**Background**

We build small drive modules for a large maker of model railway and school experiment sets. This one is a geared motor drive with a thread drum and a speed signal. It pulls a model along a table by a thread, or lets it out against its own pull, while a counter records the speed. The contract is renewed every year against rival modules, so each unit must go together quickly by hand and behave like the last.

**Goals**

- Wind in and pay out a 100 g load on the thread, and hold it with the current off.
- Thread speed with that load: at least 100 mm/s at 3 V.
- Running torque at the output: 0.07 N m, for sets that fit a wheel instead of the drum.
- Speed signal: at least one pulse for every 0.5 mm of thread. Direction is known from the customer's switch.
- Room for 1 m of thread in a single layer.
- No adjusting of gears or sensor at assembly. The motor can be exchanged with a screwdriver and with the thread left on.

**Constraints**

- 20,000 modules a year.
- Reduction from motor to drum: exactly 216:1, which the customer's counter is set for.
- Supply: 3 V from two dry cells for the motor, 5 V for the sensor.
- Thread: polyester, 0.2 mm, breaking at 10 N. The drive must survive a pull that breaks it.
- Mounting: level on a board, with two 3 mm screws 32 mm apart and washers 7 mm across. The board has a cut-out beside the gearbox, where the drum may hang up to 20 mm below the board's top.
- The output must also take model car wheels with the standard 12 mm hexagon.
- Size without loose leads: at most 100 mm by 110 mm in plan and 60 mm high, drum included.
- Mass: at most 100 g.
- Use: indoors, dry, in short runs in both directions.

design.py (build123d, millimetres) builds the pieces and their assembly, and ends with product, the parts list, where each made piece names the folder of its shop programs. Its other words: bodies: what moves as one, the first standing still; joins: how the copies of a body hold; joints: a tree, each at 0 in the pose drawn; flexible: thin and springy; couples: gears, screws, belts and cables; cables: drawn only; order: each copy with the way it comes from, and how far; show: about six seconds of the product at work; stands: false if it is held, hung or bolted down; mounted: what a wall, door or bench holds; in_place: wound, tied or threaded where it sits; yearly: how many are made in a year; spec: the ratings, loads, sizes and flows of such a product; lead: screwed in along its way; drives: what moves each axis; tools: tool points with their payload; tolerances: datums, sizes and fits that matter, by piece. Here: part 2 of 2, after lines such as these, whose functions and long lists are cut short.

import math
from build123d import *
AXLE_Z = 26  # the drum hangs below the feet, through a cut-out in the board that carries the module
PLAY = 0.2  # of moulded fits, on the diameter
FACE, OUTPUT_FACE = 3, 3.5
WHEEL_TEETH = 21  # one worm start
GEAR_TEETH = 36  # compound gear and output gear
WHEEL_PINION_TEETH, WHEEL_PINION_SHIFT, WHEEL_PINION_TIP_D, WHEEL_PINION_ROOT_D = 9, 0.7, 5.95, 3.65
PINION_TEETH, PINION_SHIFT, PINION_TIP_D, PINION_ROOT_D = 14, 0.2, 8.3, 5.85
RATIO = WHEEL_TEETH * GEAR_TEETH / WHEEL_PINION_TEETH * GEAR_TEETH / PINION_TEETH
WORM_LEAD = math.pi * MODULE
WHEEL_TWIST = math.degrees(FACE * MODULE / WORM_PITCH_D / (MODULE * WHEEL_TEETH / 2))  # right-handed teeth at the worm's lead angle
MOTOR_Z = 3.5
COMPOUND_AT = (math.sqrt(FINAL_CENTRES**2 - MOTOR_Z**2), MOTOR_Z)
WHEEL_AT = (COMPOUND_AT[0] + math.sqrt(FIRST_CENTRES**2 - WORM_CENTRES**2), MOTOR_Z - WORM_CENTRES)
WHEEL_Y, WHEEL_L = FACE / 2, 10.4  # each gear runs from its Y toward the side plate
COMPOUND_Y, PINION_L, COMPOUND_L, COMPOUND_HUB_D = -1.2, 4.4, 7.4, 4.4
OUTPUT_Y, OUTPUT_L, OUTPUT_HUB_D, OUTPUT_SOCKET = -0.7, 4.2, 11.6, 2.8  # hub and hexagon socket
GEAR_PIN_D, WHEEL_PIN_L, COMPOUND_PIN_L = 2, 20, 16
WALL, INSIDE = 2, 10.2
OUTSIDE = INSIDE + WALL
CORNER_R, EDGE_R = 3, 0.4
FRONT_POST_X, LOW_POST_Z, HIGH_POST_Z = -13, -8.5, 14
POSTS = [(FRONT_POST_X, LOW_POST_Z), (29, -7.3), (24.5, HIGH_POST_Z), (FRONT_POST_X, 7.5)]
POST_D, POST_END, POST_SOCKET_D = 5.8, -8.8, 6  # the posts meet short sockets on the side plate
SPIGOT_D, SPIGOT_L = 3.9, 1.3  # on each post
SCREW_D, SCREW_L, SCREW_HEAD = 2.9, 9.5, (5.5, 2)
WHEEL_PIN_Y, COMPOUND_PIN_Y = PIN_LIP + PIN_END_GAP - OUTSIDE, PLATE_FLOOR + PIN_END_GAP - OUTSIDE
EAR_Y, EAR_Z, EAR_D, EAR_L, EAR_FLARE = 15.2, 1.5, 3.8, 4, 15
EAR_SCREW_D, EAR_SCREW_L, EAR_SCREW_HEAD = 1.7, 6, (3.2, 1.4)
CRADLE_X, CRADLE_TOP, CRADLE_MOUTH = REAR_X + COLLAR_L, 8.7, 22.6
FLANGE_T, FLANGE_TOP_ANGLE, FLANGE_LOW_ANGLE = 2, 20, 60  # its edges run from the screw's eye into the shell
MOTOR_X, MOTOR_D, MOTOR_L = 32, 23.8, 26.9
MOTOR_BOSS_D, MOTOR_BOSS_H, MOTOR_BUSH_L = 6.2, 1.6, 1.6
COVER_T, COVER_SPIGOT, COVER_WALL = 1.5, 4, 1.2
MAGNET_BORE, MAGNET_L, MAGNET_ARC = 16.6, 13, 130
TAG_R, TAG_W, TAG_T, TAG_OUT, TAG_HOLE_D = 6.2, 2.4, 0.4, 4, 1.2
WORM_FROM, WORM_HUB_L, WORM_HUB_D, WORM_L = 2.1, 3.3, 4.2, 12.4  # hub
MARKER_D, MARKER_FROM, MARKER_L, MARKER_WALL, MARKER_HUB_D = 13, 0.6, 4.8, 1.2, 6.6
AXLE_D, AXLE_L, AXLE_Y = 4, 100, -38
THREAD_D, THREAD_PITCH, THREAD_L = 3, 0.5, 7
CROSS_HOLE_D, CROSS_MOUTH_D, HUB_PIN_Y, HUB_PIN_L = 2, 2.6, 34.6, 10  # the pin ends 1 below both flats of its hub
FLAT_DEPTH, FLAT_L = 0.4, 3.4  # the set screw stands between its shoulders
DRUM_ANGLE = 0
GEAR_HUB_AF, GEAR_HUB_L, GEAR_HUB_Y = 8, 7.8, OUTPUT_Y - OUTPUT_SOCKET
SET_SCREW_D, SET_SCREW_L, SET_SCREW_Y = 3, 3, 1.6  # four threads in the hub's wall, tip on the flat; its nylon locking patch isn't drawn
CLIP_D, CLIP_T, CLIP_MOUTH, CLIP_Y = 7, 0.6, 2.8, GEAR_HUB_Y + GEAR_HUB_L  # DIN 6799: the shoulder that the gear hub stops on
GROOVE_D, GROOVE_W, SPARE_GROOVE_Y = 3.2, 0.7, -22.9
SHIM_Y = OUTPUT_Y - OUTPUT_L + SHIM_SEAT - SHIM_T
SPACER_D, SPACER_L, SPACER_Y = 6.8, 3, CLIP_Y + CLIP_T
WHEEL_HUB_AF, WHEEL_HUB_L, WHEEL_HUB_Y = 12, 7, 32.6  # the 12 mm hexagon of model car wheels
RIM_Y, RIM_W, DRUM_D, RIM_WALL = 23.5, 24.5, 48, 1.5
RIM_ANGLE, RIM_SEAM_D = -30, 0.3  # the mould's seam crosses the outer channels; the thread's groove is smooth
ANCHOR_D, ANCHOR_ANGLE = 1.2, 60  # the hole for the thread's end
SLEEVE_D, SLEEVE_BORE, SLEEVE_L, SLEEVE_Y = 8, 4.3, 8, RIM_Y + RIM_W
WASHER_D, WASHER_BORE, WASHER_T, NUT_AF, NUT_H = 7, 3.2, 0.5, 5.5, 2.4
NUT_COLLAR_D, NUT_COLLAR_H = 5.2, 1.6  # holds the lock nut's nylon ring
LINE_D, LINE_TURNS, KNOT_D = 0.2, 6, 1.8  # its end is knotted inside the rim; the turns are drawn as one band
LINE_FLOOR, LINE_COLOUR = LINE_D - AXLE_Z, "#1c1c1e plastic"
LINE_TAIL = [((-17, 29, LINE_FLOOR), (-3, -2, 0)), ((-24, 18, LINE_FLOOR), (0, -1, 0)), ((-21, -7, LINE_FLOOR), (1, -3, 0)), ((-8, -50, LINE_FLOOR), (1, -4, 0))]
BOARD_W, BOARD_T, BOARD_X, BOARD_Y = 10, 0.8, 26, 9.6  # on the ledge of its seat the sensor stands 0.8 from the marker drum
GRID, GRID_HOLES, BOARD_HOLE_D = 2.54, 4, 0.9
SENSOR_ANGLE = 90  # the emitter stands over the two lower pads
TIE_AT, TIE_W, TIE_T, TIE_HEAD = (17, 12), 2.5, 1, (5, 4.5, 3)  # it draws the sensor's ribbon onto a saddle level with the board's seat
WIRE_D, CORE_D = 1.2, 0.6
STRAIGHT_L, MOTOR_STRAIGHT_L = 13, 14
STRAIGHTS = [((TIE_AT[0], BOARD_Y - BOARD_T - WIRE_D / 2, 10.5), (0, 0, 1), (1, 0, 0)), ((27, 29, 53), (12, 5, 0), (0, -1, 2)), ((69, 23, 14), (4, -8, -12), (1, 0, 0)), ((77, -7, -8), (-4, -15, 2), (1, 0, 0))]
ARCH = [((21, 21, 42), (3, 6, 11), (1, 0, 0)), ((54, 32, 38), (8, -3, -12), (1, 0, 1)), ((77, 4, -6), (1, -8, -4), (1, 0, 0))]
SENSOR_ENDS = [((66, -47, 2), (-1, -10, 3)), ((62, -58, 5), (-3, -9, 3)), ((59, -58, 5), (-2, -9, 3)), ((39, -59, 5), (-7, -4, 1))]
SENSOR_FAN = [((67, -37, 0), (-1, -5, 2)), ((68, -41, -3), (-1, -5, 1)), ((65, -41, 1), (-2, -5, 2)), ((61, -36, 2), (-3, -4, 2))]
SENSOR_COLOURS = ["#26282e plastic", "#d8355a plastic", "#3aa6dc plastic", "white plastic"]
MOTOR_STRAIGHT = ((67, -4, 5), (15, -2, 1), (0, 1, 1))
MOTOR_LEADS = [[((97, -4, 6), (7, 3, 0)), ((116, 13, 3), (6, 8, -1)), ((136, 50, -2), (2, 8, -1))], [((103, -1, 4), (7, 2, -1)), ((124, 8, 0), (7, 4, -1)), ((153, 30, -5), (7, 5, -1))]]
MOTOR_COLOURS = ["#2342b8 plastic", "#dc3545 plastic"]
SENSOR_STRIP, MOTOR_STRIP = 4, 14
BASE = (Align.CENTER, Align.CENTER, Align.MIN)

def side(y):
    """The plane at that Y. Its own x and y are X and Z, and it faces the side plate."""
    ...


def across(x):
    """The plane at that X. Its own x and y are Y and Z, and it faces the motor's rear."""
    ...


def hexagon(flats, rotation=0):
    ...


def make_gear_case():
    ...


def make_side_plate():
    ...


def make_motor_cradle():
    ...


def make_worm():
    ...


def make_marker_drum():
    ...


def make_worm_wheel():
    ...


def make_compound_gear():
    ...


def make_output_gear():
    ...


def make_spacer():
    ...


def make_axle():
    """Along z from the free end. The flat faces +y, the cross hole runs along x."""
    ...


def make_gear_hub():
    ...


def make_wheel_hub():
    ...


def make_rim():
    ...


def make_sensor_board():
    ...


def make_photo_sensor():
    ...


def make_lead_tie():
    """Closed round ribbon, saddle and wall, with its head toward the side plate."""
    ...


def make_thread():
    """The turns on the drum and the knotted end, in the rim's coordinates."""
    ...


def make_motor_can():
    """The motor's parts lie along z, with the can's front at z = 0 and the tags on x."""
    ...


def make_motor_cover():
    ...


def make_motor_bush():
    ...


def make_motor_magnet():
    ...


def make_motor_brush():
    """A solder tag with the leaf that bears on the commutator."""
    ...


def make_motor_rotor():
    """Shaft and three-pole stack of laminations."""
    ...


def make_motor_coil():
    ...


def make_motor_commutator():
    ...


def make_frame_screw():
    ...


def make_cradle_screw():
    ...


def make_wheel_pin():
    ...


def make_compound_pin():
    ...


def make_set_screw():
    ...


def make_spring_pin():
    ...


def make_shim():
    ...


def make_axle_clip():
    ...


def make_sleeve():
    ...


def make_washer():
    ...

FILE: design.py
def make_wheel_nut():
    with BuildPart() as nut:
        with BuildSketch():
            hexagon(NUT_AF)
        extrude(amount=NUT_H)
        with BuildPart(mode=Mode.INTERSECT):
            Cylinder(NUT_AF / 2 + EDGE_R + PLAY, NUT_H, align=BASE)
            chamfer(edges().filter_by(GeomType.CIRCLE), EDGE_R + PLAY / 2)
        with Locations((0, 0, NUT_H)):
            Cylinder(NUT_COLLAR_D / 2, NUT_COLLAR_H, align=BASE)
        fillet(nut.edges().group_by(Axis.Z)[-1], EDGE_R)
        Hole(THREAD_D / 2)
    return nut.part


# Places

def meshed(angle, count, at, other_count, other_at):
    """The angle of a gear at other_at whose teeth fall between those of a gear at that angle."""
    line = math.degrees(math.atan2(other_at[1] - at[1], other_at[0] - at[0]))
    return line + 180 - (180 - (line - angle) * count) / other_count


COMPOUND_ANGLE = meshed(DRUM_ANGLE, GEAR_TEETH, (0, 0), PINION_TEETH, COMPOUND_AT)
WHEEL_ANGLE = meshed(COMPOUND_ANGLE, GEAR_TEETH, COMPOUND_AT, WHEEL_PINION_TEETH, WHEEL_AT)
WORM_ANGLE = 180 - 360 * (MOTOR_X - WORM_FROM - WHEEL_AT[0]) / WORM_LEAD - (WHEEL_ANGLE - 90) * WHEEL_TEETH
FRAME = Pos(0, 0, AXLE_Z)
MOTOR = FRAME * Plane((MOTOR_X, 0, MOTOR_Z), x_dir=(0, 0, 1), z_dir=(-1, 0, 0)).location
ROTOR = MOTOR * Rot(0, 0, WORM_ANGLE)


def on_shaft(at, y, angle=0):
    """On a cross shaft, with z toward the side plate."""
    return FRAME * side(y).location * Pos(*at) * Rot(0, 0, angle)


def on_axle(y):
    """On the axle, with z toward the drum and y toward the set screw."""
    return on_shaft((0, 0), y, DRUM_ANGLE) * Rot(180, 0, 0)


def station(point, onward, sideways):
    way = Vector(onward).normalized()
    return Plane(Vector(point) + Vector(0, 0, AXLE_Z), x_dir=Vector(sideways) - way * way.dot(Vector(sideways)), z_dir=way)


RIM = on_axle(RIM_Y) * Rot(0, 0, RIM_ANGLE)
TIE = on_shaft(TIE_AT, (OUTSIDE + BOARD_Y - BOARD_T - WIRE_D) / 2)


def via(point, way):
    return ["frame", [point[0], point[1], point[2] + AXLE_Z], list(way)]


def in_bundle(plane, k, wires, along=0):
    return ["frame", list(plane.from_local_coords(((k - (wires - 1) / 2) * WIRE_D, 0, along))), list(plane.z_dir)]


def lead(colour, through, end, strip):
    """An insulated lead, and its stripped end."""
    tip = Vector(end[0]) + Vector(end[1]).normalized() * strip
    return [{"d": WIRE_D, "finish": colour, "through": [*through, via(*end)]}, {"d": CORE_D, "finish": "tin", "through": [via(*end), via(tuple(tip), end[1])]}]


def sensor_lead(k):
    through = [via((BOARD_X - 1.5 * GRID, BOARD_Y - BOARD_T - WIRE_D / 2, MOTOR_Z + (k - 1.5) * GRID), (-1, 0, 0))]
    for n, straight in enumerate(STRAIGHTS):
        through += [in_bundle(station(*straight), k, 4, along) for along in (0, STRAIGHT_L)]
        through += [in_bundle(station(*bend), k, 4) for bend in ARCH[n:n + 1]]
    return lead(SENSOR_COLOURS[k], [*through, via(*SENSOR_FAN[k])], SENSOR_ENDS[k], SENSOR_STRIP)


def motor_lead(k):
    hand = 2 * k - 1
    through = [via((MOTOR_X + MOTOR_L + TAG_OUT - TAG_W / 2, 0, MOTOR_Z + hand * TAG_R), (1, -1, -3 * hand))]
    through += [in_bundle(station(*MOTOR_STRAIGHT), k, 2, along) for along in (0, MOTOR_STRAIGHT_L)]
    return lead(MOTOR_COLOURS[k], through + [via(*bend) for bend in MOTOR_LEADS[k][:-1]], MOTOR_LEADS[k][-1], MOTOR_STRIP)


def frame_datums(y):
    """What locates a half of the frame: the face where posts and sockets meet, and the gear pins' seats at that Y."""
    return {"datums": [[FRONT_POST_X, POST_END, LOW_POST_Z + (POST_D + SPIGOT_D) / 4], *([x, y, z] for x, z in (COMPOUND_AT, WHEEL_AT))]}


def thread_tail():
    """The free thread, from the last turn under the drum."""
    start = (0, RIM_Y + (RIM_W - ANCHOR_D) / 2 + (LINE_TURNS + 0.5) * LINE_D, -(DRUM_D + LINE_D) / 2)
    return {"d": LINE_D, "finish": LINE_COLOUR, "through": [via(start, (-1, 0, 0)), *(via(*bend) for bend in LINE_TAIL)]}


if __name__ == "__main__":
    frame_screw, cradle_screw = make_frame_screw(), make_cradle_screw()
    bush, magnet, brush, coil = make_motor_bush(), make_motor_magnet(), make_motor_brush(), make_motor_coil()
    assembly = Compound(children=[
        FRAME * make_gear_case(),  # Gear case-1
        FRAME * make_side_plate(),  # Side plate-1
        FRAME * make_motor_cradle(),  # Motor cradle-1
        *[on_shaft(at, -OUTSIDE, 30) * frame_screw for at in POSTS],  # Frame screw
        *[FRAME * across(CRADLE_X + FLANGE_T).location * Pos(y, EAR_Z) * cradle_screw for y in (-EAR_Y, EAR_Y)],  # Cradle screw
        MOTOR * make_motor_can(),  # Motor can-1
        MOTOR * Pos(0, 0, -MOTOR_L) * make_motor_cover(),  # Motor cover-1
        *[MOTOR * Pos(0, 0, z) * bush for z in (0, -MOTOR_L - MOTOR_BOSS_H)],  # Motor bush
        *[MOTOR * Rot(0, 0, a - MAGNET_ARC / 2) * magnet for a in (90, 270)],  # Motor magnet
        *[MOTOR * Rot(0, 0, a) * brush for a in (0, 180)],  # Motor brush
        ROTOR * make_motor_rotor(),  # Motor rotor-1
        *[ROTOR * Rot(0, 0, a) * coil for a in (0, 120, 240)],  # Motor coil
        ROTOR * Pos(0, 0, COVER_T + PLAY - MOTOR_L) * make_motor_commutator(),  # Motor commutator-1
        ROTOR * Pos(0, 0, WORM_FROM) * make_worm(),  # Worm-1
        ROTOR * Pos(0, 0, MARKER_FROM) * make_marker_drum(),  # Marker drum-1
        on_shaft(WHEEL_AT, WHEEL_PIN_Y + WHEEL_PIN_L) * make_wheel_pin(),  # Wheel pin-1
        on_shaft(COMPOUND_AT, COMPOUND_PIN_Y + COMPOUND_PIN_L) * make_compound_pin(),  # Compound pin-1
        on_shaft(WHEEL_AT, WHEEL_Y, WHEEL_ANGLE) * make_worm_wheel(),  # Worm wheel-1
        on_shaft(COMPOUND_AT, COMPOUND_Y, COMPOUND_ANGLE) * make_compound_gear(),  # Compound gear-1
        on_shaft((0, 0), OUTPUT_Y, DRUM_ANGLE) * make_output_gear(),  # Output gear-1
        on_axle(AXLE_Y) * make_axle(),  # Axle-1
        on_axle(GEAR_HUB_Y) * make_gear_hub(),  # Gear hub-1
        on_axle(SET_SCREW_Y) * Pos(0, AXLE_D / 2 - FLAT_DEPTH + SET_SCREW_L) * Rot(-90, 0, 0) * make_set_screw(),  # Set screw-1
        on_axle(SHIM_Y) * make_shim(),  # Shim-1
        on_axle(CLIP_Y) * Rot(0, 0, 90) * make_axle_clip(),  # Axle clip-1
        on_axle(SPACER_Y) * make_spacer(),  # Spacer-1
        on_axle(WHEEL_HUB_Y) * make_wheel_hub(),  # Wheel hub-1
        on_axle(HUB_PIN_Y) * Rot(0, 90, 0) * make_spring_pin(),  # Spring pin-1
        RIM * make_rim(),  # Rim-1
        RIM * make_thread(),  # Thread-1
        on_axle(SLEEVE_Y) * make_sleeve(),  # Sleeve-1
        on_axle(SLEEVE_Y + SLEEVE_L) * make_washer(),  # Washer-1
        on_axle(SLEEVE_Y + SLEEVE_L + WASHER_T) * make_wheel_nut(),  # Wheel nut-1
        on_shaft((BOARD_X, MOTOR_Z), BOARD_Y) * make_sensor_board(),  # Sensor board-1
        on_shaft((BOARD_X + GRID, MOTOR_Z), BOARD_Y - BOARD_T, SENSOR_ANGLE) * make_photo_sensor(),  # Photo sensor-1
        TIE * make_lead_tie(),  # Lead tie-1
    ])

GREY, YELLOW = "#4b525e plastic", "#f2d022 plastic"
MOTOR_NAME = "small brushed DC motor 260, 3 V, 10000 rpm, 0.2 A free, 2.7 A stalled, knurled shaft end"
MOTOR_FIXED = ["Motor can-1", "Motor cover-1", "Motor bush-1", "Motor bush-2", "Motor magnet-1", "Motor magnet-2", "Motor brush-1", "Motor brush-2"]
MOTOR_MOVING = ["Motor rotor-1", "Motor coil-1", "Motor coil-2", "Motor coil-3", "Motor commutator-1"]
FROM_PLATE, FROM_DRUM, FROM_REAR = [0, -1, 0], [0, 1, 0], [1, 0, 0]

product = {
    "name": "Worm gearbox drum module with optical speed sensor",
    "yearly": 20000,
    "pieces": {
        "Gear case": {"folder": "gear_case", "material": "ABS", "finish": GREY},
        "Side plate": {"folder": "side_plate", "material": "ABS", "finish": GREY},
        "Motor cradle": {"folder": "motor_cradle", "material": "ABS", "finish": GREY},
        "Worm": {"folder": "worm", "material": "PA6", "finish": "white plastic"},
        "Marker drum": {"folder": "marker_drum", "material": "ABS", "finish": "white plastic"},
        "Worm wheel": {"folder": "worm_wheel", "material": "acetal (POM)", "finish": YELLOW},
        "Compound gear": {"folder": "compound_gear", "material": "acetal (POM)", "finish": YELLOW},
        "Output gear": {"folder": "output_gear", "material": "acetal (POM)", "finish": "#f08418 plastic"},
        "Spacer": {"folder": "spacer", "material": "acetal (POM)", "finish": "#2b3a78 plastic"},
        "Rim": {"folder": "rim", "material": "ABS", "finish": "#121418 plastic"},
        "Axle": {"folder": "axle", "material": "free-cutting steel 11SMnPb30", "finish": "nickel"},
        "Gear hub": {"folder": "gear_hub", "material": "sintered stainless steel", "finish": "stainless steel"},
        "Wheel hub": {"folder": "wheel_hub", "material": "sintered stainless steel", "finish": "stainless steel"},
        "Sensor board": {"folder": "sensor_board", "material": "FR4", "finish": "green"},
        "Motor can": {"bought": MOTOR_NAME, "material": "steel", "finish": "zinc steel", "grams": 8.5},
        "Motor cover": {"bought": MOTOR_NAME, "material": "PA6", "finish": "#b9bcc0 plastic", "grams": 1.1},
        "Motor bush": {"bought": MOTOR_NAME, "material": "sintered bronze", "finish": "bronze", "grams": 0.2},
        "Motor magnet": {"bought": MOTOR_NAME, "material": "ferrite", "finish": "dark grey", "grams": 4.3},
        "Motor brush": {"bought": MOTOR_NAME, "material": "phosphor bronze", "finish": "tin", "grams": 0.1},
        "Motor rotor": {"bought": MOTOR_NAME, "material": "steel", "finish": "steel", "grams": 7.5},
        "Motor coil": {"bought": MOTOR_NAME, "material": "copper", "finish": "copper", "grams": 0.8},
        "Motor commutator": {"bought": MOTOR_NAME, "material": "copper", "finish": "copper", "grams": 0.3},
        "Frame screw": {"bought": f"TAPPING {SCREW_D}x{SCREW_L}", "finish": "nickel"},
        "Cradle screw": {"bought": f"TAPPING {EAR_SCREW_D}x{EAR_SCREW_L}", "finish": "blackened steel"},
        "Wheel pin": {"bought": f"ISO2338 {GEAR_PIN_D}x{WHEEL_PIN_L}"},
        "Compound pin": {"bought": f"ISO2338 {GEAR_PIN_D}x{COMPOUND_PIN_L}"},
        "Set screw": {"bought": f"ISO4026 M{SET_SCREW_D}x{SET_SCREW_L}"},
        "Washer": {"bought": f"ISO7089 M{THREAD_D}"},
        "Wheel nut": {"bought": f"ISO10511 M{THREAD_D}"},
        "Axle clip": {"bought": f"DIN6799 {GROOVE_D}"},
        "Shim": {"bought": "shim ring 4 x 8 x 0.5, steel, DIN 988", "material": "steel strip, cold rolled", "finish": "steel", "grams": 0.15},
        "Sleeve": {"bought": "round spacer M4 x 8, bore 4.3, outside 8, nylon", "material": "pa6", "finish": "black plastic", "grams": 0.33},
        "Spring pin": {"bought": "slotted spring pin ISO 8752 2 x 10, heavy duty, 2.82 kN", "material": "spring steel", "finish": "steel", "grams": 0.15, "flexible": True},
        "Photo sensor": {"bought": "reflective photo sensor SG-105F, infrared emitter 1.2 V 20 mA and phototransistor", "material": "epoxy", "finish": "black plastic", "grams": 0.03},

        "Thread": {"bought": "polyester sewing thread 0.2 mm, 1 m, breaks at 10 N", "material": "polyester thread", "finish": LINE_COLOUR, "grams": 0.03},
        "Lead tie": {"bought": "cable tie 2.5 x 100, nylon, trimmed", "material": "PA6", "finish": "black plastic", "grams": 0.13},
    },
    "bodies": {
        "frame": ["Gear case-1"],
        "drum": ["Axle-1", "Gear hub-1", "Set screw-1", "Output gear-1", "Shim-1", "Axle clip-1", "Spacer-1", "Wheel hub-1", "Spring pin-1", "Rim-1", "Thread-1", "Sleeve-1", "Washer-1", "Wheel nut-1"],
        "compound gear": ["Compound gear-1"],
        "worm wheel": ["Worm wheel-1"],
        "rotor": [*MOTOR_MOVING, "Worm-1", "Marker drum-1"],
    },
    "joins": [
        ["Worm-1", "Motor rotor-1", "press"], ["Marker drum-1", "Worm-1", "glue"], ["Output gear-1", "Gear hub-1", "press"],
        ["Motor can-1", "Motor cradle-1", "press"], ["Thread-1", "Rim-1", "linked"],
        ["Wheel pin-1", "Gear case-1", "press"], ["Compound pin-1", "Gear case-1", "press"],
        ["Spring pin-1", "Axle-1", "press"], ["Spring pin-1", "Wheel hub-1", "press"],
        ["Photo sensor-1", "Sensor board-1", "solder"], ["Sensor board-1", "Gear case-1", "press"],
        ["Lead tie-1", "Gear case-1", "tie"],
    ],
    "joints": [
        {"name": "drum", "type": "hinge", "on": "frame", "moves": "drum", "at": [0, 0, AXLE_Z], "axis": [0, 1, 0]},
        {"name": "compound gear", "type": "hinge", "on": "frame", "moves": "compound gear", "at": [COMPOUND_AT[0], COMPOUND_Y - PINION_L, AXLE_Z + COMPOUND_AT[1]], "axis": [0, 1, 0]},
        {"name": "worm wheel", "type": "hinge", "on": "frame", "moves": "worm wheel", "at": [WHEEL_AT[0], 0, AXLE_Z + WHEEL_AT[1]], "axis": [0, 1, 0]},
        {"name": "rotor", "type": "hinge", "on": "frame", "moves": "rotor", "at": [MOTOR_X, 0, AXLE_Z + MOTOR_Z], "axis": [1, 0, 0]},
    ],
    "couples": [  # listed from the drum back; the power flows only from the rotor to the drum
        {"follows": "compound gear", "drive": "drum", "ratio": -GEAR_TEETH / PINION_TEETH, "between": ["Compound gear-1", "Output gear-1"]},
        {"follows": "worm wheel", "drive": "compound gear", "ratio": -GEAR_TEETH / WHEEL_PINION_TEETH, "between": ["Worm wheel-1", "Compound gear-1"]},
        {"follows": "rotor", "drive": "worm wheel", "ratio": -WHEEL_TEETH, "between": ["Worm-1", "Worm wheel-1"]},
    ],

    # Greased, the train gives 35%; the ratings count on 29%: 1.1 mN m at the motor (0.62 A) gives the rated torque, 1.9 mN m (0.92 A) the peak.
    # 10,080 rpm free is 280 degrees a second. At rest the worm and the drag of the motor's brushes hold the drum.
    "drives": [{"joint": "drum", "by": ["Motor can-1", "Motor rotor-1"], "rated": 0.07, "peak": 0.12, "speed": 10080 * 6 / RATIO}],
    "tools": [{"on": "Rim-1", "at": [-DRUM_D / 2, RIM_Y + RIM_W / 2, AXLE_Z], "payload_kg": 0.1}],
    # Motor rail: 3 V from dry cells through a 1 A current limit and a reversing switch, all outside the module; red and blue lead to the motor's tags.
    #   That switch is the stop: without current the worm holds the drum.
    # Sensor rail: 5 V, 17 mA from an adapter; the emitter's 220 ohm resistor and the pulse shaper are outside the module.
    #   Black: emitter cathode, red: emitter anode, blue: the phototransistor's emitter, white: its collector.
    "cables": [*(c for k in range(4) for c in sensor_lead(k)), *(c for k in range(2) for c in motor_lead(k)), thread_tail()],
    "order": [
        {"put": ["Gear case-1"]},
        {"put": ["Wheel pin-1", "Compound pin-1"], "from": FROM_PLATE, "travel": 25},
        {"group": "sensor", "steps": [{"put": ["Sensor board-1"]}, {"put": ["Photo sensor-1"], "from": FROM_PLATE, "travel": 5}]},
        {"put": ["@sensor"], "from": FROM_PLATE, "travel": 25},
        {"put": ["Lead tie-1"], "in_place": "tied"},  # through both slots, round the sensor's ribbon
        {"group": "axle", "steps": [  # pinned on the bench, a drift in the far side of the hole and the hub's flat on an anvil
            {"put": ["Axle-1"]},
            {"put": ["Wheel hub-1"], "from": FROM_DRUM, "travel": 35},
            {"put": ["Spring pin-1"], "from": list(on_axle(0).x_axis.direction), "travel": 15},
        ]},
        {"put": ["@axle"], "from": FROM_DRUM, "travel": 60},  # greased where it runs in the walls
        {"put": ["Spacer-1"], "from": FROM_PLATE, "travel": 50},
        {"put": ["Axle clip-1"], "from": [0, 0, 1], "travel": 20},
        {"group": "output", "steps": [{"put": ["Gear hub-1"]}, {"put": ["Output gear-1"], "from": FROM_PLATE, "travel": 8}]},
        {"put": ["@output"], "from": FROM_PLATE, "travel": 50},  # up to the clip, its tapped hole square to the spring pin: there lies the flat
        {"put": ["Set screw-1"], "from": list(on_axle(0).y_axis.direction), "travel": 12},
        {"put": ["Shim-1"], "from": FROM_PLATE, "travel": 45},
        {"group": "worm", "steps": [{"put": ["Worm-1"]}, {"put": ["Marker drum-1"], "from": FROM_REAR, "travel": 8}]},
        {"group": "motor", "steps": [{"put": MOTOR_FIXED + MOTOR_MOVING}, {"put": ["@worm"], "from": [-1, 0, 0], "travel": 12}]},
        {"put": ["@motor"], "from": FROM_PLATE, "travel": 35},
        # Both gears go in with 0.1 g of silicone gear grease (NLGI 2, safe on plastics) on their teeth and pins. The wheel carries it to the worm;
        #   what creeps along the worm is thrown off by the marker drum's face, ahead of the sensor.
        {"put": ["Worm wheel-1"], "from": FROM_PLATE, "travel": 20, "lead": 360 * FACE / WHEEL_TWIST, "at": [WHEEL_AT[0], 0, AXLE_Z + WHEEL_AT[1]]},
        {"put": ["Compound gear-1"], "from": FROM_PLATE, "travel": 20},
        {"put": ["Side plate-1"], "from": FROM_PLATE, "travel": 40},
        {"put": [f"Frame screw-{k + 1}" for k in range(len(POSTS))], "from": FROM_PLATE, "travel": 15},
        {"put": ["Motor cradle-1"], "from": FROM_REAR, "travel": 30},
        {"put": ["Cradle screw-1", "Cradle screw-2"], "from": FROM_REAR, "travel": 30},
        {"put": ["Rim-1"], "from": FROM_DRUM, "travel": 45},
        {"put": ["Sleeve-1"], "from": FROM_DRUM, "travel": 20},
        {"put": ["Washer-1"], "from": FROM_DRUM, "travel": 10},
        {"put": ["Wheel nut-1"], "from": FROM_DRUM, "travel": 10},
        {"put": ["Thread-1"], "in_place": "wound"},

    ],
    "show": [{"move": {"drum": 720}, "seconds": 3, "steady": True}, {"move": {"drum": 0}, "seconds": 3, "steady": True}],
    "stands": False,
    "mounted": ["Gear case-1", "Side plate-1"],
    "tolerances": {"Gear case": frame_datums(INSIDE / 2), "Side plate": frame_datums(-INSIDE)},
    "spec": {
        "grams": 79,
        "volts": 3,
        "loads": [{"on": "Rim-1", "newtons": 1, "way": [-1, 0, 0], "at": [0, RIM_Y + RIM_W / 2, AXLE_Z + DRUM_D / 2]}, {"joint": "drum", "newton_metres": 0.07}],
    },
}
